**Kick-off: two-axis delta picking robot**

Our packaging customers lift filled cases off a belt and onto pallets by hand, or with robots far larger than the job. They want a two-axis delta picking robot that hangs over the line in a guarded cell. It moves a load sideways and up and down in one vertical plane, and always keeps it level.

**Work**
- Payload 50 kg, gripper included.
- Field 1,300 mm wide, and 300 mm high at its edges. Its lowest level there is at most 1,650 mm below the frame's underside.
- Eight full cycles a minute across the whole field, two shifts a day. The gripper takes 0.7 s to close and 0.7 s to open.
- Repeatability ±0.2 mm.
- Cases catch on things: a 200 N push across the working plane, at the gripper's face, may shift it 5 mm at most.

**Fit**
- Frame: two 80 mm beams at 90 mm centres. Each has four M12 bolts, 55 and 145 mm either side of the robot's centre.
- Grippers: flat face, four M10 screws on 126 x 90 mm, and two dowels, 10 and 8 mm, 126 mm apart on the long centre line.
- Swept width up to 1,900 mm, depth up to 700 mm, mass up to 200 kg.
- Supply and control come from a separate 400 V cabinet.

**Surroundings and safety**
- Dry hall, 5 to 40 °C, carton dust, no washdown.
- ISO 10218-1 applies. The arms must be stopped mechanically from full speed with full load even if torque and brakes fail, and people must be able to lower a load without drive power.

**Business**
- 150 robots a year, at a works cost under €16,000 without cabinet and gripper.
- We are a machine shop. There is no money for patterns, moulds or dies, and two fitters build every robot.

# The design

**1. A field that uses the whole swing**

The shoulders stand 280 mm apart, the arms are 500 mm long and the forearms 980 mm. Less the offsets of crank and tool plate, the far lower corner of the field is 1,301 mm from its shoulder, so a 780 mm forearm could not reach it. A 1,200 mm forearm would lower the field by about 220 mm, past the 1,650 mm limit. Arms of 620 mm would sweep 2 x (140 + 620 + 158 + 36) = 1,908 mm, which is too wide. The field's corners need arm angles from 29.8° above level to 86.7° below. The limits are 30° and 87°.

**2. Level at both ends of the field**

On each side, arm and tie rod keep a bell crank level, and forearm and brace keep the tool plate level. Guiding the plate from one side only would save a tie rod and a brace. But forearm and brace are pinned 140 mm apart, and at the far upper corner the forearm lies only 15° from level, which leaves 140 x sin 15° = 36 mm between them. The near side still has 140 mm, so both sides guide. That is one constraint more than the plane needs, so bonding jigs set the rods' lengths, not the saw.

The tie rod's pivots are 105 mm out and 190 mm up from the arm's. Its lever on the crank is then 112 mm at the upper limit and 115 mm at the lower. A pivot straight above the elbow would keep only 190 x cos 87° = 10 mm at the lower one.

**3. A push across the plane**

Forearms and braces swing in four planes, 27 and 48 mm to either side of the middle. The forearms have wide hinges and take the side loads. The braces have universal joints and only push or pull.

- *Arm.* With the gripper 930 mm below the elbows, half of the 200 N twists an arm with 93 N m. A pocketed arm left open has an estimated 10 kN m/rad and would let the gripper move 8.6 mm. A bonded lid makes it a box of about 80 kN m/rad: 1.1 mm.
- *Forearm.* A 60 x 4 mm aluminium tube, held square at both ends, gives 0.4 mm under 100 N. Carbon fibre would be lighter, but the cost aim rules it out where drawn aluminium is stiff enough.

**4. Pivots without play**

Ten pivots each have two sealed ball bearings, in only two sizes: 6908 at elbows and forearms, 6004 at the tie rods. A spacer 0.2 mm shorter than the shoulder between the outer rings lets the pivot's screws preload the pair.

At the field's edge one brace carries the whole load: an estimated 0.65 kN at rest and 5 kN when an arm hits its stop. Each universal joint runs on sealed needle bearings, of which a pair bears 10.2 kN. The 35 x 2.5 mm brace tube buckles at π²EI/L² = 24 kN.

**5. Shoulder torque and speed**

About 75 kg hangs on the near elbow: 75 x 9.81 x 0.5 = 370 N m. A 300 mm stroke in 0.6 s needs 3.3 m/s² and, with the rotor, about 530 N m.

- A 3 kW servo with 14.3 N m through 40:1 gives 14.3 x 40 x 0.94 = 538 N m rated. The drive limits the peak to the reducer's 1,300 N m.
- Its brake holds 24 x 40 = 960 N m.
- Crossing the field in 1.5 s takes the tool to 1.73 m/s and an arm to about 175°/s. The motor allows 300°/s. At 80:1 it would allow 150°/s.
- One arcminute of backlash is about 0.16 mm at the tool, or ±0.08. A 3 arcmin reducer would use ±0.24 and miss the target by itself.

Motor and reducer sit in line behind the base plate. The robot is 596 mm deep, so no angle gearbox is needed. The reducer's own taper roller bearings carry the arm.

**6. Stopping with the brake open**

Three aluminium blocks carry four polyurethane buffers, which meet solid flats on the arms. An overrun from the field brings an estimated 350 J and 47 kN. At the arm's first pocket at most 47 kN x 112 mm x 328/500 = 3.5 kN m of the blow is left, some 62 MPa even without the lid. Through the gears the rotor's share is an estimated 1,650 N m, against 2,240 allowed. This is why the motor has a slim rotor.

**7. Cables that never move**

Both motors are fixed, so no robot cable flexes. Base plate, mounting plate, two ribs, a floor and a gasketed panel form the terminal box. To lower a load, a person holds an enable button and one arm's release button; the shorted windings slow the fall. The encoders' backup cells are changed from outside. M5 threads take clips for the gripper's hoses.

**8. One set of parts for both hands**

The left linkage is the right one turned half round, not mirrored, so one crank, foot, clevis and yoke serve everywhere. The drives weigh about 80 kg. The other 70 kg are mostly aluminium; in steel they would weigh nearly three times as much and break the mass limit.

**Making**

At 150 a year, and without patterns or dies, we cast nothing.
- *Plates, arms, cranks, feet, clevises, yokes, blocks:* milled from 6061-T6, yokes from 7075-T6. Deep pockets have 11 mm corners. The base plate's reducer bores, post seats and zeroing holes are cut in one set-up, because they set the parallelograms.
- *Rod ends:* turned sockets, then milled heads. Forks are 7075-T6, eyes 6061-T6.
- *Tubes:* drawn 6061-T6, sawn and bonded.
- *Pins, posts, spacers, thrust rings:* turned 42CrMo4; spacers are ground. The crosses are milled from the same steel.
- *Trunnions:* 16MnCr5, turned, case-hardened and ground.
- *Caps, heads and retainers:* turned 6061-T6.
- *Cover and panel:* laser-cut 5052 sheet; the cover is also rolled and folded. Arm lids are laser-cut 6061-T6.
- *Bought:* servos, reducers, bearings, buffers, connectors, fasteners.

**Assembly and service**

1. Bond the arms' lids; fit the bearings to arms and rod ends, then bond the rods.
2. Join base plate, ribs, tie posts, mounting plate and box floor.
3. Fit reducers and motors from behind, then the stop blocks.
4. Bolt on the arms; add tie rods, cranks, braces and forearms.
5. Raise the tool plate and pin it.
6. Fit the panel, wired on the bench, and plug in the motors.
7. Zero each arm on an 8 mm gauge pin through base plate and arm, then fit the cover.

**Check against the brief**

- Payload 50 kg: about 530 N m of the 1,300 N m peak: met on peak torque. The r.m.s. torque over a cycle has yet to be worked out against the rated 538 N m; to be load-tested.
- Field 1,300 x 300 mm: met at its edges, with 0.2 to 0.3° of arm angle to spare; about 70 mm inside them, the upper limit takes 1 mm off the top. Lowest edge level 1,457 mm below the frame: met.
- Eight cycles a minute: the moves take 5.4 s of the 6.1 available; to be tested, as is life over two shifts.
- Repeatability ±0.2 mm: to be tested; backlash takes ±0.08.
- Side push: in mid-field, arm twist and tubes give 1.5 mm of the 5; cranks and hinges add to it, and the corners are worse. The lower ones, about 1,170 mm below the near elbow, must be worked out before release. To be tested.
- Frame and gripper interfaces: eight M12 at 55 and 145 mm, in rows 90 mm apart; four M10 on 126 x 90 mm, with 10 and 8 mm dowel holes 126 mm apart: met.
- Swept width 1,690 mm, depth 596 mm: met.
- Mass: about 150 kg by estimate; to be weighed.
- 400 V cabinet: met, through three keyed sockets.
- Dust, and 5 to 40 °C: sealed bearings and a gasketed box; to be tested.
- ISO 10218-1: stops and hand release provided; to be tested and assessed.
- Cost: not costed; a priced parts list must show it under €16,000. Aluminium tubes, two ball bearing sizes, shared parts and doing without patterns, moulds and dies serve it.
- Two fitters for 150 robots a year: not shown; a first build must be timed.

Weak spots still open:
- If both arms hit the lower stops together outside the field with 50 kg, a brace sees an estimated 13 kN. Its bearings bear only 10.2 kN a pair, so larger ones are needed before release. Until then, they must be inspected after any such hit.
- About one in ten clevis, yoke and stop-block joints binds slightly on its two dowels, and the screws draw it down. The second dowel needs a slot, as in the crank's sole.
- Spacers and trunnions are matched to their bearings, which costs fitters' time.
- On their upper stops the cranks rise about 290 mm above the mounting face, and their feet pass 10 mm in front of the beams. That space must stay free; we have to ask the buyer for it, and have no answer yet.

design.py (build123d, millimetres) builds the pieces and their assembly, and ends with product, the parts list, where each made piece names the folder of its shop programs. Its other words: bodies: what moves as one, the first standing still; joins: how the copies of a body hold; joints: a tree, each at 0 in the pose drawn; loops: pins that close a linkage; couples: gears, screws, belts and cables; cables: drawn only; order: each copy with the way it comes from, and how far; show: about six seconds of the product at work; stands: false if it is held, hung or bolted down; mounted: what a wall, door or bench holds; carries: the load of its use; yearly: how many are made in a year; spec: the ratings, loads, sizes and flows of such a product; drives: what moves each axis; tools: tool points with their payload. Part 1 of 3:

FILE: design.py
"""Two-axis delta picking robot: 1,300 mm working width, 50 kg payload, hung from a frame in a guarded cell.

Each side has a driven arm and a tie rod, which keep a bell crank level, and a forearm and a brace, which keep the
tool plate level. Beyond the arms, the left linkage is the right one turned half round the upright centre line.
Linkage pieces are drawn with X outward, Y up and Z along the pivots."""

from dataclasses import dataclass
from math import acos, atan2, cos, degrees, hypot, radians, sin, sqrt

from build123d import *


# ---------------------------------------------------------------- linkage
SHOULDER_X = 140
ARM_LENGTH = 500
FOREARM_LENGTH = 980
ARM_ANGLE = 3  # below the level, as it stands
ARM_LIMITS = (-30, 87)
HORN = (105, 190)  # the tie rod's pivots, out and up from the arm's
FOREARM_OUT, BRACE_OUT = 158, 18  # from the elbow
WRIST_X = 152  # the forearm's pivot on the tool plate
FOREARM_Z, BRACE_Z = 27, -48  # the planes that they swing in
LUG_HEIGHT = 53  # from a clevis's or yoke's seat to its pivot
YOKE_YAW = 45
PLATE_DEPTH, PLATE_CORNER = 170, 12  # elbow foot and tool plate, front to back

# ---------------------------------------------------------------- fits and fasteners
LEAD = 0.5  # lead-in chamfer
SLIP = 0.03  # off the diameter of a pilot or spigot
JOURNAL = 0.01  # off the diameter of a pin, which is pushed through its inner rings by hand
SEAT_PRESS = 0.02  # off the diameter of an outer ring's seat (N7); it takes up to 0.014 of a C3 bearing's play
SIDE_GAP = 1  # between an eye and its cheeks
BOND_GAP = 0.2  # on the diameter, for epoxy
TUBE_GAP = 0.5  # at each end of a tube, so that the bonding jig sets a link's centres, not the saw
DOWEL, DOWEL_PRESS = 8, 0.02  # an m6 dowel, and what its tight hole is under
DOWEL_SLOT = (DOWEL + 4, DOWEL + SLIP)  # for the second of two dowels that stand far apart: length toward the first, width
RING_PRESS = 0.05  # on the diameter of a thrust ring
SHEET_HOLE, SHEET_WASHER = 6.6, (10, 5.3, 1)  # for M5 in bent or welded sheet; ISO 7089
PITCH = {3: 0.5, 4: 0.7, 5: 0.8, 6: 1.0, 8: 1.25, 10: 1.5, 12: 1.75}
TAP_DRILL = {3: 2.5, 4: 3.3, 5: 4.2, 6: 5, 8: 6.8, 10: 8.5, 12: 10.2}
CLEARANCE = {3: 3.4, 4: 4.5, 5: 5.5, 6: 6.6, 8: 9, 10: 11, 12: 13.5}
COUNTERBORE = {4: 8, 5: 10, 6: 11, 8: 15, 10: 18}
HEAD = {3: 5.5, 4: 7, 5: 8.5, 6: 10, 8: 13, 10: 16, 12: 18}  # ISO 4762
KEY = {3: 2.5, 4: 3, 5: 4, 6: 5, 8: 6, 10: 8, 12: 10}
SUNK_HEAD = 2.24  # ISO 10642, times the thread
REAM_STOCK, REAM_RUNOUT = 0.2, 1.5
BIG_BEARING = (40, 47, 62, 12)  # 6908-2RS: bore, inner ring, outside, width
TIE_BEARING = (20, 27, 42, 12)  # 6004-2RS
BIG_SLEEVE, BIG_SHOULDER = 46, 56  # what bears on the inner ring and on the outer ring
TIE_SLEEVE, TIE_SHOULDER = 26, 36
SPACER_PLAY = 0.6  # a spacer's collar is so much under the shoulder's bore, and keeps it in line until the pin comes
BIG_COLLAR, TIE_COLLAR = 6, 1  # widths
# The two bearings of each pivot are preloaded back to back, so that no hinge has side play. The spacer is shorter than the shoulder between the outer rings, and
# the pin's screws draw the inner rings onto it. It is ground to suit its own pair, gauged under load, for 600 N at 17 deg of contact.
RING_DRAW = 0.1  # of each inner ring past its outer ring: 0.075 takes up the play, 0.025 presses
# Universal joints. At the field's edge one brace carries the whole 50 kg, taken to hang 150 under the plate: 0.65 kN at rest, 2.6 in an emergency stop, 3.5 at the
# drives' peak and 5 on a buffer. A pair of needle bearings bears 10.2 kN at rest. Thrust along the yoke's axis, 1.5 kN at most, goes through a washer at 11 MPa.
JOINT_BEARING = (10, 14, 12)  # HK1012-RS drawn cup: bore, outside, width; it is pressed in flush, and its seal stands out toward the cross
JOINT_NEEDLES = (1.5, 3, 11)  # their size, and from where to where they lie in the cup; they are drawn as one ring
JOINT_WASHER = (20, 10.25, 1.5)  # EGW10, lined with PTFE; it also closes the cup's outer end
JOINT_PRESS = 0.025  # off the diameter of a cup's seat (R6, for light metal)
TRUNNION_HEAD, TRUNNION_LENGTH = (20, 2.5), 21  # the length is under the head
TRUNNION_FOOT, TRUNNION_RELIEF = (9.5, 6.6), (9.6, 1.1)  # diameter and length; the journal between them is graded by 0.004, to run in its fitted cup without play
TRUNNION_DRAW = 0.04  # lengths are graded by 0.02: each draws its ear in so far, which preloads the washers with 140 to 230 N

# ---------------------------------------------------------------- drive unit, behind the cover
OUTPUT_D, OUTPUT_CIRCLE, OUTPUT_PILOT = 100, 80, 50  # ISO 9409-1-80 flange
REDUCER_PILOT, REDUCER_FLANGE, REDUCER_FLANGE_THICK, REDUCER_CIRCLE = 140, 179, 12, 168  # size 140 flange reducer
REDUCER_BODY, REDUCER_SEAT, REDUCER_LENGTH = 142, 38, 220  # lengths from the output face
REDUCER_PIN, REDUCER_PIN_TURN = (6, 16), 75  # the dowel that clocks it
DIAMOND_HEAD = (5.95, 4.4, 1, 8.5)  # that dowel's head is relieved toward the axis, so that the pilot alone centres the reducer: diameter, width, land, length
BACKLASH = 1  # arcmin, the reduced class: 0.16 at the tool at the field's edges, where no weight keeps the far arm on one flank
RING_TEETH, SUN_TEETH = 108, (12, 36)  # module 1, first and second stage
STAGE_Z = ((123.5, 141.5), (76.5, 106.5))
PLANET_COUNT, PLANET_PIN, MESH_GAP = (3, 4), 16, 0.2  # the slow stage bears 560 N m a planet in an emergency stop
TAPER_BEARING, TAPER_Z = (90, 106, 125, 23), (20, 47)  # 32918
INPUT_BEARING, INPUT_Z, CLAMP_Z, CLAMP_X = (50, 61, 80, 16), 149, 196, 27  # 6010
MOTOR_SQUARE, MOTOR_PILOT, MOTOR_CIRCLE, MOTOR_FLANGE = 180, 114.3, 200, 18  # 180 frame servo flange
MOTOR_SHAFT, MOTOR_SHAFT_LENGTH, MOTOR_BODY, MOTOR_LENGTH = 35, 65, 200, 245
ROTOR_D, STATOR_D, AIR_GAP, STACK_Z = 72, 144, 1, (32, 124)  # a slim rotor, since a buffer stops it through the gears: 0.0032 kg m2 with brake disc and clamp hub
FRONT_BEARING, REAR_BEARING, REAR_Z = (40, 54, 80, 18), (30, 41, 62, 16), 137  # 6208 and 6206
MOTOR_SOCKETS = ((182, 23), (115, 16), (148, 16))  # power, brake, encoder: behind the flange, diameter
SOCKET_TOP, PLUG_HEIGHT = 104, 34  # a plug's cable leaves so far above its socket
STAGE_RATIO = [1 + RING_TEETH / sun for sun in SUN_TEETH]
RATIO = STAGE_RATIO[0] * STAGE_RATIO[1]
MOTOR_RATED, MOTOR_RPM, EFFICIENCY, REDUCER_PEAK = 14.3, 2000, 0.94, 1300  # N m; the servo drive limits the torque to the reducer's peak

# ---------------------------------------------------------------- drive arm
ARM_THICK = 50
ARM_ROOT_HALF, ARM_TIP_HALF, ARM_EYE_R, ARM_EDGE = 68, 29, 38, 1.5  # the taper is measured at the two axes
ARM_HUB_R = 56  # from the hub, two solid flats run out to the taper and meet the buffers
ARM_RECESS = 4  # takes the reducer's flange
ARM_POCKETS = ((172, 252), (268, 352), (368, 442))  # in the rear face
ARM_WALL, ARM_SKIN, ARM_WEB = 12, 7, 16
LID_THICK, LID_RIM, LID_GAP = 5, 3.5, 0.3  # a bonded and screwed lid closes the pockets to a box, which bears the twist of side loads
ZERO_REACH, ZERO_PIN = 120, 8  # as it stands, a gauge pin passes from the rear through base plate and arm, to zero the encoder
CORNER_R = 11  # of deep pockets and slots

# ---------------------------------------------------------------- bell crank and foot
HORN_R, CHEEK_R = 31, 40
INNER_FLANK_R, OUTER_FLANK_R = 150, 330
HEEL, TOE, SOLE = -30, 192, -40
HORN_HALF, CHEEK_HALF, BELLY_HALF = 25, 45, 66
SWELL_Y, SWELL_R = 81, (40, 55)  # the S-curve's upper corner; its hollow and round radius
FLARE_R, FLARE_HEIGHT, FLARE_LAND = 12, 10, 2
RELIEF = ((76, SOLE), (18, 72))  # the step beside the elbow cap
ARM_SLOT_X, HORN_SLOT_Y = 48, 126
SOCKET_RELIEF = (78, 166, 40)  # in the horn's cheeks, for the tie rod's socket with the arm on its upper buffer: floor, top, width
CRANK_POCKET = (72, 144, 72, 78)  # from, to, width, depth
RETAINER_RECESS = (52, 3)
FOOT_THICK, FOOT_NOTCH = 20, (4, 56)
FOOT_POCKET = (76, 120, 72, 14)  # from, to, width, depth
ELBOW_CAP_D, ELBOW_CAP_CIRCLE, RETAINER_CIRCLE, THIN_CAP = 78, 63, 32, 4
ELBOW_PIN_END, ELBOW_PIN_BORE = 33, (20, 60)
RETAINER_HOLE = 12
TIE_CAP_D, TIE_CAP_CIRCLE, TIE_CAP_TURN = 54, 42, 15
TIE_PIN_END = 17
# Each pin is fast to one cheek only. Its retainer or cap slides in the other cheek and touches nothing but the inner rings, which it clamps.
PIN_GAP = 0.5  # at the pin's end and under that cap's flange: a pair of rings may be 0.24 narrow

# ---------------------------------------------------------------- rods and their ends
FOREARM_TUBE, THIN_TUBE = (60, 4), (35, 2.5)  # diameter, wall
FOREARM_EYE_R, FOREARM_EYE_WIDTH, FOREARM_SOCKET = 36, 50, (68, 60, 115)  # socket: diameter, floor, mouth
FOREARM_NECK, FOREARM_HEAD = (56, 33, 41, 55), 90  # neck: diameter, from, to, end of its cone
TIE_EYE_WIDTH, TIE_SOCKET, TIE_HEAD, TIE_NECK, TIE_FLATS = 26, (40, 56, 92), 62, 25, 49
TIE_EYE_R = 27  # it clears the arm on its upper buffer
FORK_SOCKET, FORK_HEAD, FORK_SHOULDER, FORK_CROTCH, FORK_CROTCH_R = (40, 68, 114), 65, 60, 51, 5
FORK_WIDTH, FORK_GAP, FORK_EYE_R, FORK_ROOT, FORK_WAIST_R = 54, 34, 13, 35, 75
CROSS_BAR, CROSS_FILLET = 18, 4.5
YOKE_PAD, YOKE_PAD_THICK, YOKE_CORNER, YOKE_WIDTH, YOKE_GAP, YOKE_EAR_R = 74, 10, 3, 76, 56, 13
YOKE_ROUND = 12  # the ears' ends keep a short flat between two corners of this radius
CLEVIS_R, CLEVIS_HALF, CLEVIS_BASE = 31, 46, 15
PIVOT_CAP_D, PIVOT_CAP_THICK, PIVOT_CAP_CIRCLE = 72, 8, 29
PIVOT_PIN_HALF, PIVOT_PIN_BORE, THRUST_WIDTH = 38, 16, 5
TOOL_WIDTH, TOOL_THICK = 390, 25
TOOL_HOLES, TOOL_DOWELS = (63, 45), (10, 8)  # for the gripper; unlike dowels let it go on one way only

# ---------------------------------------------------------------- base and cover
BASE_FRONT, BASE_THICK = 33, 30  # behind the arms' middle plane
BASE_TOP, BASE_BOTTOM, BASE_EAR_R = 210, -146, 30
BASE_CHAMFER = ((170, BASE_BOTTOM), (SHOULDER_X + HORN[0] + BASE_EAR_R, -30))
MOUNT_WIDTH, MOUNT_FRONT, MOUNT_REAR, MOUNT_THICK = 410, -75, 270, 20
# Two raised rails are all that the frame touches. The cranks rise past them, 85 to the rear of the arms' plane; an 80 beam on the front rail begins at 95.
RAIL_Y, RAIL_SIZE, RAIL_HEIGHT = (135, 225), (330, 30), 7
RIB_X, RIB_THICK, RIB_HEIGHT, RIB_RIM, RIB_POCKET = 180, 20, 100, 28, 6
FLOOR_THICK, FLOOR_RIM, FLOOR_POCKET = 12, 22, 7
POST_PILOT, POST_FLANGE, POST_FLANGE_THICK, POST_WASHER = (30, 15), 50, 14, 6
# End stops, sized for an overrun from the working field at 300 deg/s with the torque off and the brake still open. With 50 kg the arm brings up to 350 J, and stops
# 7.8 deg past its upper limit or 9.2 past its lower one, with 47 kN on the buffer; nothing else meets within 9.6 and 10.2 deg. The gears take most with an empty
# gripper, 1,650 N m of the 2,240 that the reducer bears. A buffer gives 4.2 kN a mm above, 2.4 below.
OVERTRAVEL = 0.5  # from a limit to its buffer
BUFFER_SIZE, BUFFER_PLATE, BUFFER_CORNER = (65, 50), 6, 3
BUFFER_THICK, BUFFER_REACH = (32, 44), (88, 112)  # upper, lower
STOP_LENGTH, STOP_PIN = 75, (16, 32)  # a block along the blow, and its two dowels
SHEET, BEND_R = 3, 4
COVER_WIDTH, COVER_TAB, COVER_CORNER = 594, 434, 21
COVER_TOP, COVER_SHOULDER, COVER_BOTTOM = 260, 209, -156
COVER_Y = -110  # its face
OGEE_TOP, OGEE_R, OGEE_FLAT, OGEE_ANGLE = -26, (68, 62), 20, 45  # radii inside the bends
COVER_FLANGE, STAY_WIDTH, EAR_SIZE = 26, 104, (80, 32)
BOARD_SIZE, BOARD_THICK, BOARD_CORNER, BOARD_Z = (150, 60), 1.6, 2, 176  # on the back of the connector panel
STANDOFF, STANDOFF_D, STANDOFF_THREAD = 12, 5.4, 6  # its length counts from the panel's outer face
PANEL_ROWS = (128, 190)
PANEL_WAY = (68, 12, 40)  # it comes off rearward, up over the motors' sockets, and rearward again
GASKET, GASKET_SET, PANEL_APRON = 3, 2, 4  # free and squeezed; the panel's reach below the floor
SIGNAL_X, ENABLE_X, HOLDER_X, POWER_X, BUTTON_X, SMALL_GLAND_X = 20, -20, 60, 100, 145, (128, 155)
SOCKET_PITCH, SOCKET_HOLE = 19.8, 20  # M23 flange socket
SOCKET_BACK, BUTTON_BACK = 16, 28
EARTH, EARTH_WASHER = (20, 245), (11, 6.4, 0.7)  # the washer's teeth bite through the anodising
STUD, STUD_AT, LUG_THICK, LUG_LENGTH = (6, 16), (125, 159), 1, 19  # the panel's earth studs, and the ring terminals
CELL, CELL_FLOOR = (14.5, 50.5), -36  # ER14505, an AA cell, and where it stands in its holder
HOLDER_THREAD, HOLDER_BACK, HOLDER_FLANGE, HOLDER_NOSE = 20, 42, (26, 3), (18, 11)
BOARD_PLUGS = {"signal": (0, 18), "encoder": (36, 18), "brake": (57, 18), "button": (57, -6), "cell": (36, -21), "enable": (0, -22)}

# ---------------------------------------------------------------- sizes that follow
X, Y, Z = Vector(1, 0, 0), Vector(0, 1, 0), Vector(0, 0, 1)
ELBOW = (SHOULDER_X + ARM_LENGTH * cos(radians(ARM_ANGLE)), -ARM_LENGTH * sin(radians(ARM_ANGLE)))
POST = (SHOULDER_X + HORN[0], HORN[1])
FOOT_UNDER = SOLE - FOOT_THICK
PIVOT_Y = FOOT_UNDER - LUG_HEIGHT
FOREARM_SLOPE = degrees(acos((ELBOW[0] + FOREARM_OUT - WRIST_X) / FOREARM_LENGTH))
WRIST_Y = ELBOW[1] + PIVOT_Y - FOREARM_LENGTH * sin(radians(FOREARM_SLOPE))
SHOULDER_HEIGHT = TOOL_THICK + LUG_HEIGHT - WRIST_Y  # the robot hangs, and works below this level too
BRACE_X = WRIST_X - FOREARM_OUT + BRACE_OUT
BASE_REAR = BASE_FRONT + BASE_THICK
OUTPUT_Y = ARM_THICK / 2 - ARM_RECESS
FLANGE_RECESS = (REDUCER_FLANGE + 2, BASE_REAR - OUTPUT_Y - REDUCER_SEAT)
MOUNT_TOP = BASE_TOP + MOUNT_THICK
MOUNT_FACE = MOUNT_TOP + RAIL_HEIGHT
RIB_BOTTOM = BASE_TOP - RIB_HEIGHT
BOX_WIDTH = 2 * RIB_X + RIB_THICK
PANEL_Y = MOUNT_REAR + GASKET_SET + SHEET
FLOOR_UNDER = RIB_BOTTOM - FLOOR_THICK
MOUNT_MIDDLE, FLOOR_MIDDLE = BASE_TOP + MOUNT_THICK / 2, FLOOR_UNDER + FLOOR_THICK / 2
BOARD_FACE = PANEL_Y - STANDOFF - BOARD_THICK
LIP_BACK = COVER_Y + SHEET + (sum(OGEE_R) + SHEET) * (1 - cos(radians(OGEE_ANGLE))) + OGEE_FLAT * sin(radians(OGEE_ANGLE))
ARM_TAPER = (ARM_ROOT_HALF - ARM_TIP_HALF) / ARM_LENGTH
LID_ENDS = (ARM_POCKETS[0][0] - ARM_WEB, ARM_POCKETS[-1][1] + ARM_WEB)
STOP_HEIGHT = BASE_FRONT + ARM_THICK / 2
JOINT_WIDTH = JOINT_BEARING[2]


def polar(radius, angle, centre=(0, 0)):
    return (centre[0] + radius * cos(radians(angle)), centre[1] + radius * sin(radians(angle)))


def circle_of(diameter, count, start=0, centre=(0, 0)):
    return [polar(diameter / 2, start + 360 * k / count, centre) for k in range(count)]


def corners(a, b):
    return [(a, b), (-a, b), (-a, -b), (a, -b)]


def meet(first, r1, second, r2):
    """Where two circles cross, to the left of the way from the first centre to the second."""
    dx, dy = second[0] - first[0], second[1] - first[1]
    apart = hypot(dx, dy)
    return polar(r1, degrees(atan2(dy, dx) + acos((r1**2 + apart**2 - r2**2) / (2 * r1 * apart))), first)


def toward(centre, radius, target):
    return polar(radius, degrees(atan2(target[1] - centre[1], target[0] - centre[0])), centre)


def at_z(points, z):
    return [(x, y, z) for x, y in points]


def at_y(points, y, centre=(0, 0)):
    return [(centre[0] + x, y, centre[1] + z) for x, z in points]


def both_ends(points):
    return [*points, *((-x, y, -z) for x, y, z in points)]


def ring_face(width):
    """From the middle of an eye to the outer face of a preloaded inner ring."""
    return width / 2 - RING_DRAW


def arm_half(x):
    return ARM_ROOT_HALF - ARM_TAPER * x


def stop_places():
    """The stop blocks on the base plate, each with X toward an arm: right and left above the arms, and one between them below."""
    rise = OVERTRAVEL - ARM_LIMITS[0]
    x, y = polar(ARM_HUB_R + BUFFER_THICK[0] + BUFFER_PLATE + STOP_LENGTH / 2, rise + 90, polar(BUFFER_REACH[0], rise, (SHOULDER_X, 0)))
    return [Pos(x, y) * Rot(0, 0, rise - 90), Pos(-x, y) * Rot(0, 0, 270 - rise), Pos(0, -BUFFER_REACH[1])]


def at_stops(points):
    return [tuple((place * Pos(x, y)).position) for place in stop_places() for x, y in points]


# ---------------------------------------------------------------- hole patterns
@dataclass
class Holes:
    """kind: tap, ream, drill (size is the diameter), counterbore or countersink (size is the screw's). out points out of the mouth."""

    kind: str
    size: float
    points: list
    out: Vector
    depth: float
    through: bool = True

    @property
    def sink(self):
        return self.size + 0.5 if self.kind == "counterbore" else 0

    @property
    def core(self):
        """The drill's diameter."""
        if self.kind in ("tap", "ream"):
            return TAP_DRILL[self.size] if self.kind == "tap" else round(self.size) - REAM_STOCK
        return self.size if self.kind == "drill" else CLEARANCE[self.size]

    @property
    def core_depth(self):
        if self.through or self.kind not in ("tap", "ream"):
            return self.depth
        return self.depth + (3 * PITCH[self.size] if self.kind == "tap" else REAM_RUNOUT)

    def mouths(self, below=0):
        return [Plane(Vector(p) - self.out * below, z_dir=self.out).location for p in self.points]

    def seats(self):
        return self.mouths(self.sink)

    def threads(self):
        return [{"male": False, "d": self.size, "pitch": PITCH[self.size], "from": list(p), "to": list(Vector(p) - self.out * self.depth)} for p in self.points]


def drill(*patterns):
    """Cuts hole patterns in the part that is being built."""
    down = dict(align=(Align.CENTER, Align.CENTER, Align.MAX), mode=Mode.SUBTRACT)
    for holes in patterns:
        with Locations(*holes.mouths()):
            if holes.kind in ("tap", "ream"):
                Cylinder(holes.size / 2, holes.depth, **down)
            if holes.kind not in ("tap", "ream") or not holes.through:
                Cylinder(holes.core / 2, holes.core_depth, **down)
            if holes.kind == "counterbore":
                Cylinder(COUNTERBORE[holes.size] / 2, holes.sink, **down)
            if holes.kind == "countersink":
                rim = SUNK_HEAD * holes.size / 2
                Cone(holes.core / 2, rim, rim - holes.core / 2, **down)


def bore(point, out, diameter, depth, lead=LEAD):
    """Cuts a bore with a lead-in in the part that is being built."""
    down = dict(align=(Align.CENTER, Align.CENTER, Align.MAX), mode=Mode.SUBTRACT)
    with Locations(Plane(point, z_dir=out).location):
        Cylinder(diameter / 2, depth, **down)
        Cone(diameter / 2, diameter / 2 + lead, lead, **down)


def bearing_seats(centre, width, bearing, shoulder):
    """Two seats, one from each face, with a shoulder between them."""
    bore((*centre, width / 2), Z, shoulder, width)
    for out in (Z, -Z):
        bore((*centre, out.Z * width / 2), out, bearing[2] - SEAT_PRESS, bearing[3])


def ear_seats(holes):
    """The seats in both ears of a yoke or fork, in line, led in from outside."""
    mouth = Vector(holes.points[0])
    for point, out in ((mouth, holes.out), (mouth - holes.out * holes.depth, -holes.out)):
        bore(point, out, holes.size, holes.depth / 2)


OUTPUT_BOLTS = [p for k, p in enumerate(circle_of(OUTPUT_CIRCLE, 12, 180)) if k]
OUTPUT_DOWEL = [(-OUTPUT_CIRCLE / 2, 0)]
REDUCER_BOLTS = circle_of(REDUCER_CIRCLE, 12)  # turned so that a key reaches each one past the buffers
REDUCER_PIN_AT = polar(REDUCER_CIRCLE / 2, REDUCER_PIN_TURN)
MOTOR_BOLTS = circle_of(MOTOR_CIRCLE, 4, 45)
SHOULDERS = [(SHOULDER_X, 0), (-SHOULDER_X, 0)]
POSTS = [POST, (-POST[0], POST[1])]
STOP_BOLTS, STOP_PINS, BUFFER_BOLTS = corners(24, 21), [(0, 17), (0, -17)], [(0, 13), (0, -13)]
WEBS_X = [LID_ENDS[0] + ARM_WEB / 2, *(end + ARM_WEB / 2 for _, end in ARM_POCKETS)]
LID_BOLTS = [(x, s * round(arm_half(x) - ARM_WALL - 4)) for x in WEBS_X for s in (1, -1)]
FOOT_BOLTS = [(x, s * z) for x, z in ((58, 34), (100, 55), (168, 55)) for s in (1, -1)]
FOOT_PINS = [(134, 55), (134, -55)]
CLEVIS_BOLTS, CLEVIS_PINS = corners(20, 15), [(0, 15), (0, -15)]
YOKE_BOLTS, YOKE_PINS = circle_of(48, 4), [(10, -10), (-10, 10)]
BASE_BOLTS_X, BASE_PINS_X = (-125, -75, -25, 25, 75, 125), (-100, 100)
RIB_FRONT_Z, RIB_BOLTS_Y, FLOOR_BOLTS_X = (122, 190), (110, 170, 230), (-100, 0, 100)
STAY_BOLTS_X, EAR_BOLTS_Y, PANEL_BOLTS_X = (-42, 42), (-58, -38), (-RIB_X, -90, 0, 90, RIB_X)
RIB_REAR_Z = (FLOOR_MIDDLE + MOUNT_MIDDLE) / 2
BOARD_BOLTS = corners(BOARD_SIZE[0] / 2 - 5, BOARD_SIZE[1] / 2 - 5)
BASE_MIDDLE = BASE_FRONT + BASE_THICK / 2
RIBS = (RIB_X, -RIB_X)
GLANDS_POWER = [(s * POWER_X, PANEL_ROWS[1]) for s in (1, -1)]
GLANDS_SMALL = [(s * x, PANEL_ROWS[1]) for s in (1, -1) for x in SMALL_GLAND_X]
BUTTONS = [(x, PANEL_ROWS[0]) for x in (BUTTON_X, -BUTTON_X, ENABLE_X)]  # right, left, enable
HOLDERS = [(s * HOLDER_X, PANEL_ROWS[0]) for s in (1, -1)]
STUDS = [(s * STUD_AT[0], STUD_AT[1]) for s in (1, -1)]
STANDOFFS = [(x, BOARD_Z + y) for x, y in BOARD_BOLTS]
SOCKETS = [(x, PANEL_ROWS[0]) for x in (POWER_X, -POWER_X, SIGNAL_X)]
SOCKET_BOLTS = corners(SOCKET_PITCH / 2, SOCKET_PITCH / 2)
PANEL_BOLTS = [(x, z) for x in PANEL_BOLTS_X for z in (FLOOR_MIDDLE, MOUNT_MIDDLE)] + [(x, RIB_REAR_Z) for x in RIBS]

ARM_SCREWS = Holes("counterbore", 8, at_z(OUTPUT_BOLTS, ARM_THICK / 2), Z, ARM_THICK - ARM_RECESS)
ARM_DOWEL = Holes("ream", DOWEL - DOWEL_PRESS, at_z(OUTPUT_DOWEL, -OUTPUT_Y), -Z, 12, False)
ARM_ZERO_HOLE = Holes("ream", ZERO_PIN, [(ZERO_REACH, 0, -ARM_THICK / 2)], -Z, ARM_THICK)
ARM_LID_THREADS = Holes("tap", 4, at_z(LID_BOLTS, LID_THICK - ARM_THICK / 2), -Z, 13, False)
LID_SCREWS = Holes("countersink", 4, at_z(LID_BOLTS, -ARM_THICK / 2), -Z, LID_THICK)
OUTPUT_THREADS = Holes("tap", 8, at_z(OUTPUT_BOLTS, 0), -Z, 15, False)
REDUCER_THREADS = Holes("tap", 6, at_z(REDUCER_BOLTS, REDUCER_SEAT), -Z, REDUCER_FLANGE_THICK)
REDUCER_DOWEL = Holes("ream", REDUCER_PIN[0], [(*REDUCER_PIN_AT, REDUCER_SEAT)], -Z, REDUCER_FLANGE_THICK)
ADAPTER_THREADS = Holes("tap", 12, at_z(MOTOR_BOLTS, REDUCER_LENGTH), Z, 20)
CLAMP_THREAD = Holes("tap", 8, [(CLAMP_X, -1, CLAMP_Z)], Y, 24)
MOTOR_SCREWS = Holes("drill", CLEARANCE[12], at_z(MOTOR_BOLTS, MOTOR_FLANGE), Z, MOTOR_FLANGE)

CRANK_CAP_THREADS = [Holes("tap", 4, at_z(circle_of(ELBOW_CAP_CIRCLE, 4), out.Z * CHEEK_HALF), out, 11, False) for out in (Z, -Z)]
HORN_THREADS = [Holes("tap", 4, at_z(circle_of(TIE_CAP_CIRCLE, 4, turn, HORN), out.Z * HORN_HALF), out, HORN_HALF - TIE_EYE_WIDTH / 2 - SIDE_GAP)
                for out, turn in ((Z, 0), (-Z, TIE_CAP_TURN))]
CRANK_FOOT_THREADS = Holes("tap", 8, at_y(FOOT_BOLTS, SOLE), -Y, 17, False)
CRANK_DOWEL = Holes("ream", DOWEL, at_y(FOOT_PINS[:1], SOLE), -Y, 11, False)  # on the forearm's side; the second stands in a slot
FOOT_SCREWS = Holes("counterbore", 8, at_y(FOOT_BOLTS, FOOT_UNDER), -Y, FOOT_THICK)
FOOT_DOWELS = Holes("ream", DOWEL - DOWEL_PRESS, at_y(FOOT_PINS, SOLE), Y, 10, False)
FOOT_LUG_HOLES = [
    Holes("tap", 8, at_y(CLEVIS_BOLTS, FOOT_UNDER, (FOREARM_OUT, FOREARM_Z)), -Y, FOOT_THICK),
    Holes("tap", 6, at_y(YOKE_BOLTS, FOOT_UNDER, (BRACE_OUT, BRACE_Z)), -Y, FOOT_THICK),
    Holes("ream", DOWEL, at_y(CLEVIS_PINS, FOOT_UNDER, (FOREARM_OUT, FOREARM_Z)) + at_y(YOKE_PINS, FOOT_UNDER, (BRACE_OUT, BRACE_Z)), -Y, 10, False),
]
TOOL_LUG_HOLES = [
    Holes("tap", 8, both_ends(at_y(CLEVIS_BOLTS, 0, (WRIST_X, FOREARM_Z))), Y, TOOL_THICK),
    Holes("tap", 6, both_ends(at_y(YOKE_BOLTS, 0, (BRACE_X, BRACE_Z))), Y, 15, False),
    Holes("ream", DOWEL, both_ends(at_y(CLEVIS_PINS, 0, (WRIST_X, FOREARM_Z)) + at_y(YOKE_PINS, 0, (BRACE_X, BRACE_Z))), Y, 10, False),
]
GRIPPER_THREADS = Holes("tap", 10, at_y(corners(*TOOL_HOLES), 0), Y, TOOL_THICK)
GRIPPER_DOWELS = [Holes("ream", size, [(s * TOOL_HOLES[0], 0, 0)], Y, TOOL_THICK) for s, size in zip((1, -1), TOOL_DOWELS)]
CLEVIS_SCREWS = Holes("counterbore", 8, at_y(CLEVIS_BOLTS, CLEVIS_BASE - LUG_HEIGHT), Y, CLEVIS_BASE)
CLEVIS_DOWELS = Holes("ream", DOWEL - DOWEL_PRESS, at_y(CLEVIS_PINS, -LUG_HEIGHT), -Y, CLEVIS_BASE)
YOKE_SCREWS = Holes("counterbore", 6, at_z(YOKE_BOLTS, YOKE_PAD_THICK), Z, YOKE_PAD_THICK)
YOKE_DOWELS = Holes("ream", DOWEL - DOWEL_PRESS, at_z(YOKE_PINS, 0), -Z, YOKE_PAD_THICK)
YOKE_AXIS = Vector(*polar(1, YOKE_YAW))
YOKE_SEATS = Holes("ream", JOINT_BEARING[1] - JOINT_PRESS, [tuple(YOKE_AXIS * YOKE_WIDTH / 2 + Z * LUG_HEIGHT)], YOKE_AXIS, YOKE_WIDTH)
FORK_SEATS = Holes("ream", JOINT_BEARING[1] - JOINT_PRESS, [(0, 0, FORK_WIDTH / 2)], Z, FORK_WIDTH)
CROSS_LONG, CROSS_SHORT = (width - 2 * (JOINT_WIDTH + SIDE_GAP) for width in (YOKE_WIDTH, FORK_WIDTH))
# Each arm of the cross: its way, its end, and the floor that its trunnion is screwed down on
CROSS_ARMS = [(out * s, span / 2, width / 2 + JOINT_WASHER[2] - TRUNNION_LENGTH - TRUNNION_DRAW)
              for out, span, width in ((X, CROSS_LONG, YOKE_WIDTH), (Y, CROSS_SHORT, FORK_WIDTH)) for s in (1, -1)]
CROSS_THREADS = [*(Holes("tap", 5, [tuple(out * floor)], out, 8, False) for out, _, floor in CROSS_ARMS[:2]),
                 *(Holes("tap", 5, [tuple(out * floor)], out, 2 * floor) for out, _, floor in CROSS_ARMS[3:])]  # the short arms share one thread
TRUNNION_SCREW = Holes("countersink", 5, [(0, 0, TRUNNION_LENGTH + TRUNNION_HEAD[1])], Z, TRUNNION_LENGTH + TRUNNION_HEAD[1])
ELBOW_CAP_SCREWS = Holes("countersink", 4, at_z(circle_of(ELBOW_CAP_CIRCLE, 4), -CHEEK_HALF - THIN_CAP), -Z, THIN_CAP)
ELBOW_PIN_THREADS = Holes("tap", 4, at_z(circle_of(RETAINER_CIRCLE, 4), ELBOW_PIN_END), Z, 11, False)
RETAINER_SCREWS = Holes("counterbore", 4, at_z(circle_of(RETAINER_CIRCLE, 4), CHEEK_HALF), Z, CHEEK_HALF - ELBOW_PIN_END - PIN_GAP)
TIE_CAP_SCREWS = Holes("countersink", 4, at_z(circle_of(TIE_CAP_CIRCLE, 4), HORN_HALF + THIN_CAP), Z, THIN_CAP)
TIE_PIN_SCREWS = Holes("countersink", 4, at_z(circle_of(TIE_CAP_CIRCLE, 4, TIE_CAP_TURN), -HORN_HALF - THIN_CAP), -Z, THIN_CAP)
TIE_PIN_THREAD = Holes("tap", 6, [(0, 0, TIE_PIN_END)], Z, 15, False)
TIE_RETAINER_SCREW = Holes("countersink", 6, [(0, 0, HORN_HALF - PIN_GAP)], Z, HORN_HALF - TIE_PIN_END - 2 * PIN_GAP)
PIVOT_HEAD_SCREWS, PIVOT_CAP_SCREWS = (Holes("counterbore", 5, at_z(circle_of(PIVOT_CAP_CIRCLE, 4), CLEVIS_HALF + gap + PIVOT_CAP_THICK), Z, CLEVIS_HALF + PIVOT_CAP_THICK - PIVOT_PIN_HALF)
                                       for gap in (0, PIN_GAP))
PIVOT_PIN_THREADS = [Holes("tap", 5, at_z(circle_of(PIVOT_CAP_CIRCLE, 4), out.Z * PIVOT_PIN_HALF), out, 12, False) for out in (Z, -Z)]
POST_END, POST_ROOT = ring_face(TIE_EYE_WIDTH) - PIN_GAP, -BASE_FRONT - POST_PILOT[1] + 1
POST_THREADS = [Holes("tap", 8, [(0, 0, POST_END)], Z, 17, False), Holes("tap", 10, [(0, 0, POST_ROOT)], -Z, 20, False)]
POST_WASHER_SCREW = Holes("drill", CLEARANCE[8], [(0, 0, ring_face(TIE_EYE_WIDTH) + POST_WASHER)], Z, POST_WASHER)

BASE_REDUCER_SCREWS = Holes("counterbore", 6, [(cx + x, y, 0) for cx, _ in SHOULDERS for x, y in REDUCER_BOLTS], Z, BASE_THICK)
BASE_REDUCER_DOWELS = Holes("ream", REDUCER_PIN[0] - DOWEL_PRESS, [(x - REDUCER_PIN_AT[0], REDUCER_PIN_AT[1], FLANGE_RECESS[1] - BASE_THICK) for x, _ in SHOULDERS], -Z,
                            REDUCER_PIN[1] / 2, False)
BASE_ZERO_HOLES = Holes("ream", ZERO_PIN, [(s * x, y, 0) for x, y in [polar(ZERO_REACH, -ARM_ANGLE, SHOULDERS[0])] for s in (1, -1)], Z, BASE_THICK)
BASE_STOP_THREADS = Holes("tap", 10, at_stops(STOP_BOLTS), Z, 20, False)
BASE_STOP_DOWELS = Holes("ream", STOP_PIN[0] - DOWEL_PRESS, at_stops(STOP_PINS), Z, STOP_PIN[1] / 2, False)
BASE_FLOOR_SCREWS = Holes("counterbore", 5, [(x, FLOOR_MIDDLE, 0) for x in FLOOR_BOLTS_X], Z, BASE_THICK)
BASE_RIB_SCREWS = Holes("counterbore", 10, [(x, z, 0) for x in RIBS for z in RIB_FRONT_Z], Z, BASE_THICK)
BASE_POST_SCREWS = Holes("drill", CLEARANCE[10], at_z(POSTS, 0), Z, BASE_THICK)
BASE_EDGE_HOLES = [
    Holes("tap", 10, [(x, BASE_TOP, -BASE_THICK / 2) for x in BASE_BOLTS_X], Y, 24, False),
    Holes("ream", DOWEL - DOWEL_PRESS, [(x, BASE_TOP, -BASE_THICK / 2) for x in BASE_PINS_X], Y, 10, False),
    Holes("tap", 5, [(x, BASE_BOTTOM, -BASE_THICK / 2) for x in STAY_BOLTS_X], -Y, 12, False),
]
STOP_SCREWS = Holes("counterbore", 10, at_z(STOP_BOLTS, STOP_HEIGHT), Z, STOP_HEIGHT)
STOP_DOWELS = Holes("ream", STOP_PIN[0], at_z(STOP_PINS, 0), -Z, STOP_PIN[1] / 2 + 1, False)
STOP_BUFFER_THREADS = [Holes("tap", 6, [(out.X * STOP_LENGTH / 2, 0, BASE_FRONT + y) for _, y in BUFFER_BOLTS], out, 13, False) for out in (X, -X)]
BUFFER_SCREWS = Holes("drill", CLEARANCE[6], at_z(BUFFER_BOLTS, BUFFER_PLATE), Z, BUFFER_PLATE)
MOUNT_SCREWS = Holes("counterbore", 10, [(x, BASE_MIDDLE, MOUNT_TOP) for x in BASE_BOLTS_X] + [(x, y, MOUNT_TOP) for x in RIBS for y in RIB_BOLTS_Y], Z, MOUNT_THICK)
MOUNT_DOWEL = Holes("ream", DOWEL, [(BASE_PINS_X[0], BASE_MIDDLE, BASE_TOP)], -Z, 11, False)  # the second stands in a slot
MOUNT_EARTH_THREADS = Holes("tap", 6, [(s * EARTH[0], EARTH[1], BASE_TOP) for s in (1, -1)], -Z, 13, False)
FRAME_THREADS = Holes("tap", 12, [(x, y, MOUNT_FACE) for x in (-145, -55, 55, 145) for y in RAIL_Y], Z, 18, False)  # blind; the bolts come with the frame
MOUNT_COVER_THREADS = [Holes("tap", 5, [(out.X * MOUNT_WIDTH / 2, y, MOUNT_MIDDLE) for y in EAR_BOLTS_Y], out, 12, False) for out in (X, -X)]
MOUNT_PANEL_THREADS = Holes("tap", 5, [(x, MOUNT_REAR, MOUNT_MIDDLE) for x in PANEL_BOLTS_X], Y, 12, False)
RIB_HOLES = [
    Holes("tap", 10, [(0, BASE_REAR, z) for z in RIB_FRONT_Z], -Y, 22, False),
    Holes("tap", 10, [(0, y, BASE_TOP) for y in RIB_BOLTS_Y], Z, 24, False),
    Holes("tap", 5, [(0, y, RIB_BOTTOM) for y in RIB_BOLTS_Y], -Z, 12, False),
    Holes("tap", 5, [(0, MOUNT_REAR, RIB_REAR_Z)], Y, 12, False),
]
FLOOR_RIB_SCREWS = Holes("counterbore", 5, [(x, y, FLOOR_UNDER) for x in RIBS for y in RIB_BOLTS_Y], -Z, FLOOR_THICK)
FLOOR_EDGE_THREADS = [Holes("tap", 5, [(x, y, FLOOR_MIDDLE) for x in places], out, 12, False) for y, places, out in ((BASE_REAR, FLOOR_BOLTS_X, -Y), (MOUNT_REAR, PANEL_BOLTS_X, Y))]
STAY_SCREWS = Holes("drill", SHEET_HOLE, [(x, BASE_MIDDLE - LIP_BACK, SHEET) for x in STAY_BOLTS_X], Z, SHEET)
EAR_SCREWS = Holes("drill", SHEET_HOLE, [(0, y - COVER_Y - SHEET, SHEET) for y in EAR_BOLTS_Y], Z, SHEET)
BOARD_SCREWS = Holes("drill", 3.2, at_z(BOARD_BOLTS, BOARD_THICK), Z, BOARD_THICK)
PANEL_SCREWS = Holes("drill", SHEET_HOLE, at_z(PANEL_BOLTS, 0), -Z, SHEET)
GASKET_HOLES = Holes("drill", CLEARANCE[5], at_z(PANEL_BOLTS, 0), -Z, GASKET)
PANEL_OPENINGS = [Holes("drill", d, at_z(points, 0), -Z, SHEET) for d, points in ((16.3, GLANDS_POWER + BUTTONS), (12.3, GLANDS_SMALL), (SOCKET_HOLE, SOCKETS), (HOLDER_THREAD + 0.3, HOLDERS))]
PANEL_CLINCH_HOLES = [Holes("drill", d, at_z(points, 0), -Z, SHEET) for d, points in ((STANDOFF_D, STANDOFFS), (STUD[0], STUDS))]
PANEL_THREADS = Holes("tap", 3, [(cx + x, cy + y, 0) for cx, cy in SOCKETS for x, y in SOCKET_BOLTS], -Z, SHEET)

# The gripper's hoses and cable come with the gripper. These threads take their clips, behind the linkage; along a forearm they are tied
BASE_CLIP_THREADS = Holes("tap", 5, [(s * POST[0], RIB_BOTTOM, -BASE_THICK) for s in (1, -1)], -Z, 10, False)
ARM_CLIP_THREADS = Holes("tap", 5, [(x, 0, LID_THICK - ARM_THICK / 2) for x in WEBS_X[1:3]], -Z, 10, False)
LID_CLIP_HOLES = Holes("drill", CLEARANCE[5], [(x, 0, -ARM_THICK / 2) for x in WEBS_X[1:3]], -Z, LID_THICK)
FOOT_CLIP_THREADS = Holes("tap", 5, at_y([(80, 72), (80, -72)], FOOT_UNDER), -Y, 10, False)
TOOL_CLIP_THREADS = Holes("tap", 5, [(x, -TOOL_THICK / 2, -PLATE_DEPTH / 2) for x in (100, -100)], -Z, 10, False)


# ---------------------------------------------------------------- outlines and sections
def section(*points, plane=Plane.XZ):
    """Half the section of a round piece, from its corners (radius, height)."""
    with BuildSketch(plane) as half:
        Polygon(*points, align=None)
    return half.sketch


def ring_section(outside, inside, low, high, lead=0):
    a, b = inside / 2, outside / 2
    if not lead:
        return section((a, low), (b, low), (b, high), (a, high))
    return section((a + lead, low), (b - lead, low), (b, low + lead), (b, high - lead), (b - lead, high), (a + lead, high), (a, high - lead), (a, low + lead))


def rounded_box(x0, x1, y0, y1, radius, plane=Plane.XY):
    with BuildSketch(plane) as box:
        with Locations(((x0 + x1) / 2, (y0 + y1) / 2)):
            RectangleRounded(x1 - x0, y1 - y0, radius)
    return box.sketch


def level(y):
    """The level plane at that height of a linkage piece; it faces down, and its own y is the piece's Z."""
    return Plane.XZ.offset(-y)


def arm_outline():
    flat = (ARM_ROOT_HALF - ARM_HUB_R) / ARM_TAPER
    with BuildSketch() as outline:
        with BuildLine():
            Polyline((0, ARM_HUB_R), (flat, ARM_HUB_R), (ARM_LENGTH, ARM_TIP_HALF), (ARM_LENGTH, -ARM_TIP_HALF), (flat, -ARM_HUB_R), (0, -ARM_HUB_R))
            ThreePointArc((0, -ARM_HUB_R), (-ARM_HUB_R, 0), (0, ARM_HUB_R))
        make_face()
        with Locations((ARM_LENGTH, 0)):
            Circle(ARM_EYE_R)
        fillet(outline.vertices().filter_by_position(Axis.X, ARM_LENGTH - ARM_EYE_R, ARM_LENGTH), CORNER_R)
    return outline.sketch


def arm_windows(spans, wall, radius=CORNER_R):
    """Shapes in the arm's rear face that follow its taper."""
    with BuildSketch(Plane.XY.offset(-ARM_THICK / 2)) as windows:
        for start, end in spans:
            a, b = arm_half(start) - wall, arm_half(end) - wall
            Polygon((start, -a), (end, -b), (end, b), (start, a), align=None)
        fillet(windows.vertices(), radius)
    return windows.sketch


def arm_pockets():
    return arm_windows(ARM_POCKETS, ARM_WALL)


def lid_outline(gap=LID_GAP):
    """With no gap, the arm's rebate."""
    return arm_windows([(LID_ENDS[0] + gap, LID_ENDS[1] - gap)], LID_RIM + gap, CORNER_R - gap)


def crank_outline():
    inner = meet((0, 0), CHEEK_R + INNER_FLANK_R, HORN, HORN_R + INNER_FLANK_R)
    outer = meet(HORN, HORN_R + OUTER_FLANK_R, (TOE, SOLE), OUTER_FLANK_R)
    instep = (HEEL - CORNER_R, -sqrt((CHEEK_R + CORNER_R) ** 2 - (HEEL - CORNER_R) ** 2))
    with BuildSketch() as outline:
        with BuildLine():
            Polyline((HEEL, instep[1]), (HEEL, SOLE), (TOE, SOLE))
            RadiusArc((TOE, SOLE), toward(HORN, HORN_R, outer), OUTER_FLANK_R)
            ThreePointArc(toward(HORN, HORN_R, outer), polar(HORN_R, 90, HORN), toward(HORN, HORN_R, inner))
            RadiusArc(toward(HORN, HORN_R, inner), toward((0, 0), CHEEK_R, inner), INNER_FLANK_R)
            ThreePointArc(toward((0, 0), CHEEK_R, inner), (-CHEEK_R, 0), toward((0, 0), CHEEK_R, instep))
            RadiusArc(toward((0, 0), CHEEK_R, instep), (HEEL, instep[1]), CORNER_R)
        make_face()
    return outline.sketch


def crank_side():
    """The bell crank seen from its end: thin at the horn, swelling in an S, flaring at the sole."""
    top, waist = HORN[1] + HORN_R + 1, SWELL_Y - (BELLY_HALF - HORN_HALF)
    flare = (SOLE + FLARE_LAND, BELLY_HALF + FLARE_R - sqrt(FLARE_R**2 - FLARE_HEIGHT**2))
    with BuildSketch(Plane.YZ) as side:
        with BuildLine():
            Polyline((flare[0] + FLARE_HEIGHT, BELLY_HALF), (waist, BELLY_HALF), (SWELL_Y, HORN_HALF), (top, HORN_HALF), (top, 0), (SOLE - 1, 0), (SOLE - 1, flare[1]), flare)
            RadiusArc(flare, (flare[0] + FLARE_HEIGHT, BELLY_HALF), -FLARE_R)
        make_face()
        for y, radius in zip((SWELL_Y, waist), SWELL_R):
            fillet(side.vertices().filter_by_position(Axis.X, y - 0.1, y + 0.1), radius)
        mirror(about=Plane.XZ)
    return side.sketch


def relief_outline():
    (x0, y0), (x1, y1) = RELIEF
    with BuildSketch() as relief:
        Polygon((x0, y0), (x1, y1), (-2 * CHEEK_R, y1), (-2 * CHEEK_R, y0), align=None)
    return relief.sketch


def horn_slot():
    half = TIE_EYE_WIDTH / 2 + SIDE_GAP
    return rounded_box(HORN_SLOT_Y, HORN[1] + 2 * HORN_R, -half, half, CORNER_R, Plane.YZ)


def socket_relief():
    _, top, width = SOCKET_RELIEF
    return rounded_box(HORN_SLOT_Y, top, -width / 2, width / 2, CORNER_R, Plane.YZ)


def foot_outline():
    with BuildSketch(level(SOLE)) as outline:
        add(rounded_box(HEEL, TOE + 1, -PLATE_DEPTH / 2, PLATE_DEPTH / 2, PLATE_CORNER))
        add(rounded_box(2 * HEEL, FOOT_NOTCH[0], -FOOT_NOTCH[1] / 2, FOOT_NOTCH[1] / 2, CORNER_R), mode=Mode.SUBTRACT)
    return outline.sketch

def pocket_outline(pocket):
    start, end, width, _ = pocket
    return rounded_box(start, end, -width / 2, width / 2, CORNER_R, level(SOLE))


def sole_slot():
    """The foot's second dowel bears on its flanks only, so it clocks the foot whatever the two dowels' distance."""
    with BuildSketch(level(SOLE)) as slot:
        with Locations(FOOT_PINS[1]):
            SlotOverall(*DOWEL_SLOT, rotation=90)
    return slot.sketch


def tool_outline():
    return rounded_box(-TOOL_WIDTH / 2, TOOL_WIDTH / 2, -PLATE_DEPTH / 2, PLATE_DEPTH / 2, PLATE_CORNER, level(0))


def lug_outline(radius, height):
    """An ear that is round about its pivot and runs straight down to its seat."""
    with BuildSketch() as ear:
        with BuildLine():
            Polyline((-radius, 0), (-radius, -height), (radius, -height), (radius, 0))
            ThreePointArc((radius, 0), (0, radius), (-radius, 0))
        make_face()
    return ear.sketch


def yoke_ear(offset):
    with BuildSketch(Plane(YOKE_AXIS * offset + Z * YOKE_PAD_THICK, x_dir=Z.cross(YOKE_AXIS), z_dir=YOKE_AXIS)) as ear:
        Rectangle(2 * YOKE_EAR_R, LUG_HEIGHT - YOKE_PAD_THICK + YOKE_EAR_R, align=(Align.CENTER, Align.MIN))
        fillet(ear.vertices().group_by(Axis.Y)[-1], YOKE_ROUND)
    return ear.sketch


def yoke_pad():
    return rounded_box(-YOKE_PAD / 2, YOKE_PAD / 2, -YOKE_PAD / 2, YOKE_PAD / 2, YOKE_CORNER)


def eye_outline(radius, neck, length):
    """A round eye that blends into a neck along X."""
    with BuildSketch() as outline:
        Circle(radius)
        Rectangle(length, neck, align=(Align.MIN, Align.CENTER))
        fillet(outline.vertices().filter_by_position(Axis.X, 1, radius), CORNER_R)
    return outline.sketch


def forearm_eye_outline():
    return eye_outline(FOREARM_EYE_R, FOREARM_NECK[0] + 1, FOREARM_NECK[2])


def tie_eye_outline():
    return eye_outline(TIE_EYE_R, TIE_SOCKET[0] + 1, TIE_FLATS)


def socket_end(socket, tube):
    """The section of a socket from its mouth inward: (along, radius)."""
    outside, floor, mouth = socket
    inside = (tube[0] + BOND_GAP) / 2
    return [(mouth - LEAD, outside / 2), (mouth, outside / 2 - LEAD), (mouth, inside + LEAD), (mouth - LEAD, inside), (floor, inside), (floor, 0)]


def forearm_eye_blank():
    neck, start, end, cone = FOREARM_NECK
    return [(-FOREARM_EYE_R - 1, 0), (-FOREARM_EYE_R - 1, FOREARM_HEAD / 2), (start - (FOREARM_HEAD - neck) / 2, FOREARM_HEAD / 2), (start, neck / 2), (end, neck / 2),
            (cone, FOREARM_SOCKET[0] / 2), *socket_end(FOREARM_SOCKET, FOREARM_TUBE)]


def tie_eye_blank():
    return [(-TIE_EYE_R - 1, 0), (-TIE_EYE_R - 1, TIE_HEAD / 2), (TIE_NECK - (TIE_HEAD - TIE_SOCKET[0]) / 2, TIE_HEAD / 2), (TIE_NECK, TIE_SOCKET[0] / 2), *socket_end(TIE_SOCKET, THIN_TUBE)]


def fork_blank():
    return [(-FORK_EYE_R - 1, 0), (-FORK_EYE_R - 1, FORK_HEAD / 2), (FORK_SHOULDER, FORK_HEAD / 2), (FORK_SHOULDER, FORK_SOCKET[0] / 2), *socket_end(FORK_SOCKET, THIN_TUBE)]


def fork_outline():
    """An eye and a hollow waist, which runs out on the socket."""
    centre = meet((0, 0), FORK_EYE_R + FORK_WAIST_R, (FORK_SHOULDER, FORK_ROOT / 2), FORK_WAIST_R)
    blend, half = toward((0, 0), FORK_EYE_R, centre), FORK_SOCKET[0] / 2 + 1
    root = (centre[0] + sqrt(FORK_WAIST_R**2 - (centre[1] - half) ** 2), half)
    with BuildSketch() as outline:
        with BuildLine():
            ThreePointArc(blend, (-FORK_EYE_R, 0), (blend[0], -blend[1]))
            RadiusArc((blend[0], -blend[1]), (root[0], -half), FORK_WAIST_R)
            Polyline((root[0], -half), (FORK_SOCKET[2] + 1, -half), (FORK_SOCKET[2] + 1, half), root)
            RadiusArc(root, blend, FORK_WAIST_R)
        make_face()
    return outline.sketch


def fork_slot():
    return rounded_box(-3 * FORK_EYE_R, FORK_CROTCH, -FORK_GAP / 2, FORK_GAP / 2, FORK_CROTCH_R, Plane.XZ)


def cross_outline():
    with BuildSketch() as outline:
        Rectangle(CROSS_LONG, CROSS_BAR)
        Rectangle(CROSS_BAR, CROSS_SHORT)
        fillet([v for v in outline.vertices() if abs(v.X) < CROSS_BAR and abs(v.Y) < CROSS_BAR / 2 + 1], CROSS_FILLET)
    return outline.sketch


def base_outline():
    low, side = BASE_CHAMFER
    notch = (POST[0] - sqrt((BASE_EAR_R + CORNER_R) ** 2 - (BASE_TOP + CORNER_R - POST[1]) ** 2), BASE_TOP + CORNER_R)
    with BuildSketch() as outline:
        with BuildLine():
            FilletPolyline((0, BASE_BOTTOM), low, side, (side[0], POST[1]), radius=2 * BASE_EAR_R)
            ThreePointArc((side[0], POST[1]), polar(BASE_EAR_R, 90, POST), toward(POST, BASE_EAR_R, notch))
            RadiusArc(toward(POST, BASE_EAR_R, notch), (notch[0], BASE_TOP), CORNER_R)
            Line((notch[0], BASE_TOP), (0, BASE_TOP))
            mirror(about=Plane.YZ)
        make_face()
    return outline.sketch


def mount_outline():
    return rounded_box(-MOUNT_WIDTH / 2, MOUNT_WIDTH / 2, MOUNT_FRONT, MOUNT_REAR, PLATE_CORNER, Plane.XY.offset(BASE_TOP))


def mount_rails():
    with BuildSketch(Plane.XY.offset(MOUNT_TOP)) as rails:
        with Locations(*((0, y) for y in RAIL_Y)):
            RectangleRounded(*RAIL_SIZE, PLATE_CORNER)
    return rails.sketch


def stop_outline():
    return rounded_box(-STOP_LENGTH / 2, STOP_LENGTH / 2, -BUFFER_SIZE[0] / 2, BUFFER_SIZE[0] / 2, 2 * LEAD)


def buffer_outline(z=0):
    length, width = BUFFER_SIZE
    return rounded_box(-length / 2, length / 2, -width / 2, width / 2, BUFFER_CORNER, Plane.XY.offset(z))


def rib_pocket(x):
    return rounded_box(BASE_REAR + RIB_RIM + 4, MOUNT_REAR - RIB_RIM, RIB_BOTTOM + RIB_RIM - 6, BASE_TOP - RIB_RIM - 4, CORNER_R, Plane.YZ.offset(x))


def rib_outline():
    with BuildSketch(Plane.YZ) as outline:
        with Locations((BASE_REAR, RIB_BOTTOM)):
            Rectangle(MOUNT_REAR - BASE_REAR, RIB_HEIGHT, align=Align.MIN)
    return outline.sketch


def dowel_slot():
    with BuildSketch(Plane.XY.offset(BASE_TOP)) as slot:
        with Locations((BASE_PINS_X[1], BASE_MIDDLE)):
            SlotOverall(*DOWEL_SLOT)
    return slot.sketch


def floor_outline():
    with BuildSketch(Plane.XY.offset(FLOOR_UNDER)) as outline:
        with Locations((0, BASE_REAR)):
            Rectangle(BOX_WIDTH, MOUNT_REAR - BASE_REAR, align=(Align.CENTER, Align.MIN))
    return outline.sketch


def floor_pocket():
    half = BOX_WIDTH / 2 - FLOOR_RIM
    return rounded_box(-half, half, BASE_REAR + FLOOR_RIM, MOUNT_REAR - FLOOR_RIM, CORNER_R, Plane.XY.offset(RIB_BOTTOM))


def panel_outline(apron=PANEL_APRON):
    return rounded_box(-BOX_WIDTH / 2, BOX_WIDTH / 2, FLOOR_UNDER - apron, MOUNT_TOP - 1, SHEET)


def gasket_outline():
    half = RIB_X - RIB_THICK / 2
    with BuildSketch() as outline:
        add(panel_outline(0))
        add(rounded_box(-half, half, RIB_BOTTOM, BASE_TOP, SHEET), mode=Mode.SUBTRACT)
    return outline.sketch


def tab_outline(width, length):
    """A tab that is welded to the cover along y = 0."""
    with BuildSketch() as outline:
        Rectangle(width, length, align=(Align.CENTER, Align.MIN))
        fillet(outline.vertices().group_by(Axis.Y)[-1], 2 * SHEET)
    return outline.sketch


def stay_outline():
    return tab_outline(STAY_WIDTH, BASE_REAR - LIP_BACK)


def ear_outline():
    return tab_outline(*EAR_SIZE[::-1])


def cover_face(shoulder=COVER_SHOULDER, bottom=COVER_BOTTOM, top=COVER_TOP + 1, plane=Plane.XY):
    """The cover seen from the front; with other heights, its flat blank."""
    with BuildSketch(plane) as face:
        add(rounded_box(-COVER_WIDTH / 2, COVER_WIDTH / 2, bottom, shoulder, COVER_CORNER))
        with Locations((0, top)):
            Rectangle(COVER_TAB, top - shoulder + COVER_CORNER, align=(Align.CENTER, Align.MAX))
        fillet([v for v in face.vertices() if abs(v.Y - shoulder) < 0.1 and abs(abs(v.X) - COVER_TAB / 2) < 0.1], SHEET / 2)
    return face.sketch


def cover_section():
    """The sheet seen from the side: top flange, face, ogee and lip."""
    def skin(depth):
        top = CenterArc((COVER_Y + SHEET + BEND_R, COVER_TOP - SHEET - BEND_R), BEND_R + SHEET - depth, 90, 90)
        belly = CenterArc((COVER_Y + SHEET + OGEE_R[0], OGEE_TOP), OGEE_R[0] + SHEET - depth, 180, OGEE_ANGLE)
        turn = belly @ 1 + (belly % 1) * OGEE_FLAT
        hollow = CenterArc(polar(OGEE_R[1] + depth, 180 + OGEE_ANGLE, (turn.X, turn.Y)), OGEE_R[1] + depth, OGEE_ANGLE, -OGEE_ANGLE)
        ends = (COVER_Y + COVER_FLANGE, COVER_TOP - depth), ((hollow @ 1).X, COVER_BOTTOM)
        for a, b in ((ends[0], top @ 0), (top @ 1, belly @ 0), (belly @ 1, turn), (hollow @ 1, ends[1])):
            Line(a, b)
        return ends

    with BuildSketch(Plane.YZ) as side:
        with BuildLine():
            for a, b in zip(skin(0), skin(SHEET)):
                Line(a, b)
        make_face()
    return side.sketch


def disc_section(diameter, face, thick):
    """The flange that closes a pivot, from its rim to the axis."""
    rim = diameter / 2
    return [(rim, face), (rim, face + thick - LEAD), (rim - LEAD, face + thick), (0, face + thick)]


def sleeve_section(sleeve, bearing, ring, floor):
    """A spigot that carries the pin's end and bears on the inner ring, from the floor of its bore to its outside."""
    a, b = bearing[0] / 2, (sleeve - SLIP) / 2
    return [(a, floor), (a, ring + LEAD), (a + LEAD, ring), (b - LEAD, ring), (b, ring + LEAD)]


def pivot_cap_section():
    floor, face = PIVOT_PIN_HALF + PIN_GAP, CLEVIS_HALF + PIN_GAP
    sleeve = sleeve_section(BIG_SLEEVE, BIG_BEARING, ring_face(FOREARM_EYE_WIDTH), floor)
    return [(0, floor), *sleeve, (sleeve[-1][0], face), *disc_section(PIVOT_CAP_D, face, PIVOT_CAP_THICK)]


def pivot_head_section():
    """It is screwed hard on the pin's end, so that the clevis's ear is clamped between it and the thrust ring."""
    pilot, end = (BIG_BEARING[0] - SLIP) / 2, PIVOT_PIN_HALF
    return [(0, end), (pilot - LEAD, end), (pilot, end + LEAD), (pilot, CLEVIS_HALF), *disc_section(PIVOT_CAP_D, CLEVIS_HALF, PIVOT_CAP_THICK)]


def tie_cap_section():
    return [(0, HORN_HALF), *disc_section(TIE_CAP_D, HORN_HALF, THIN_CAP)]
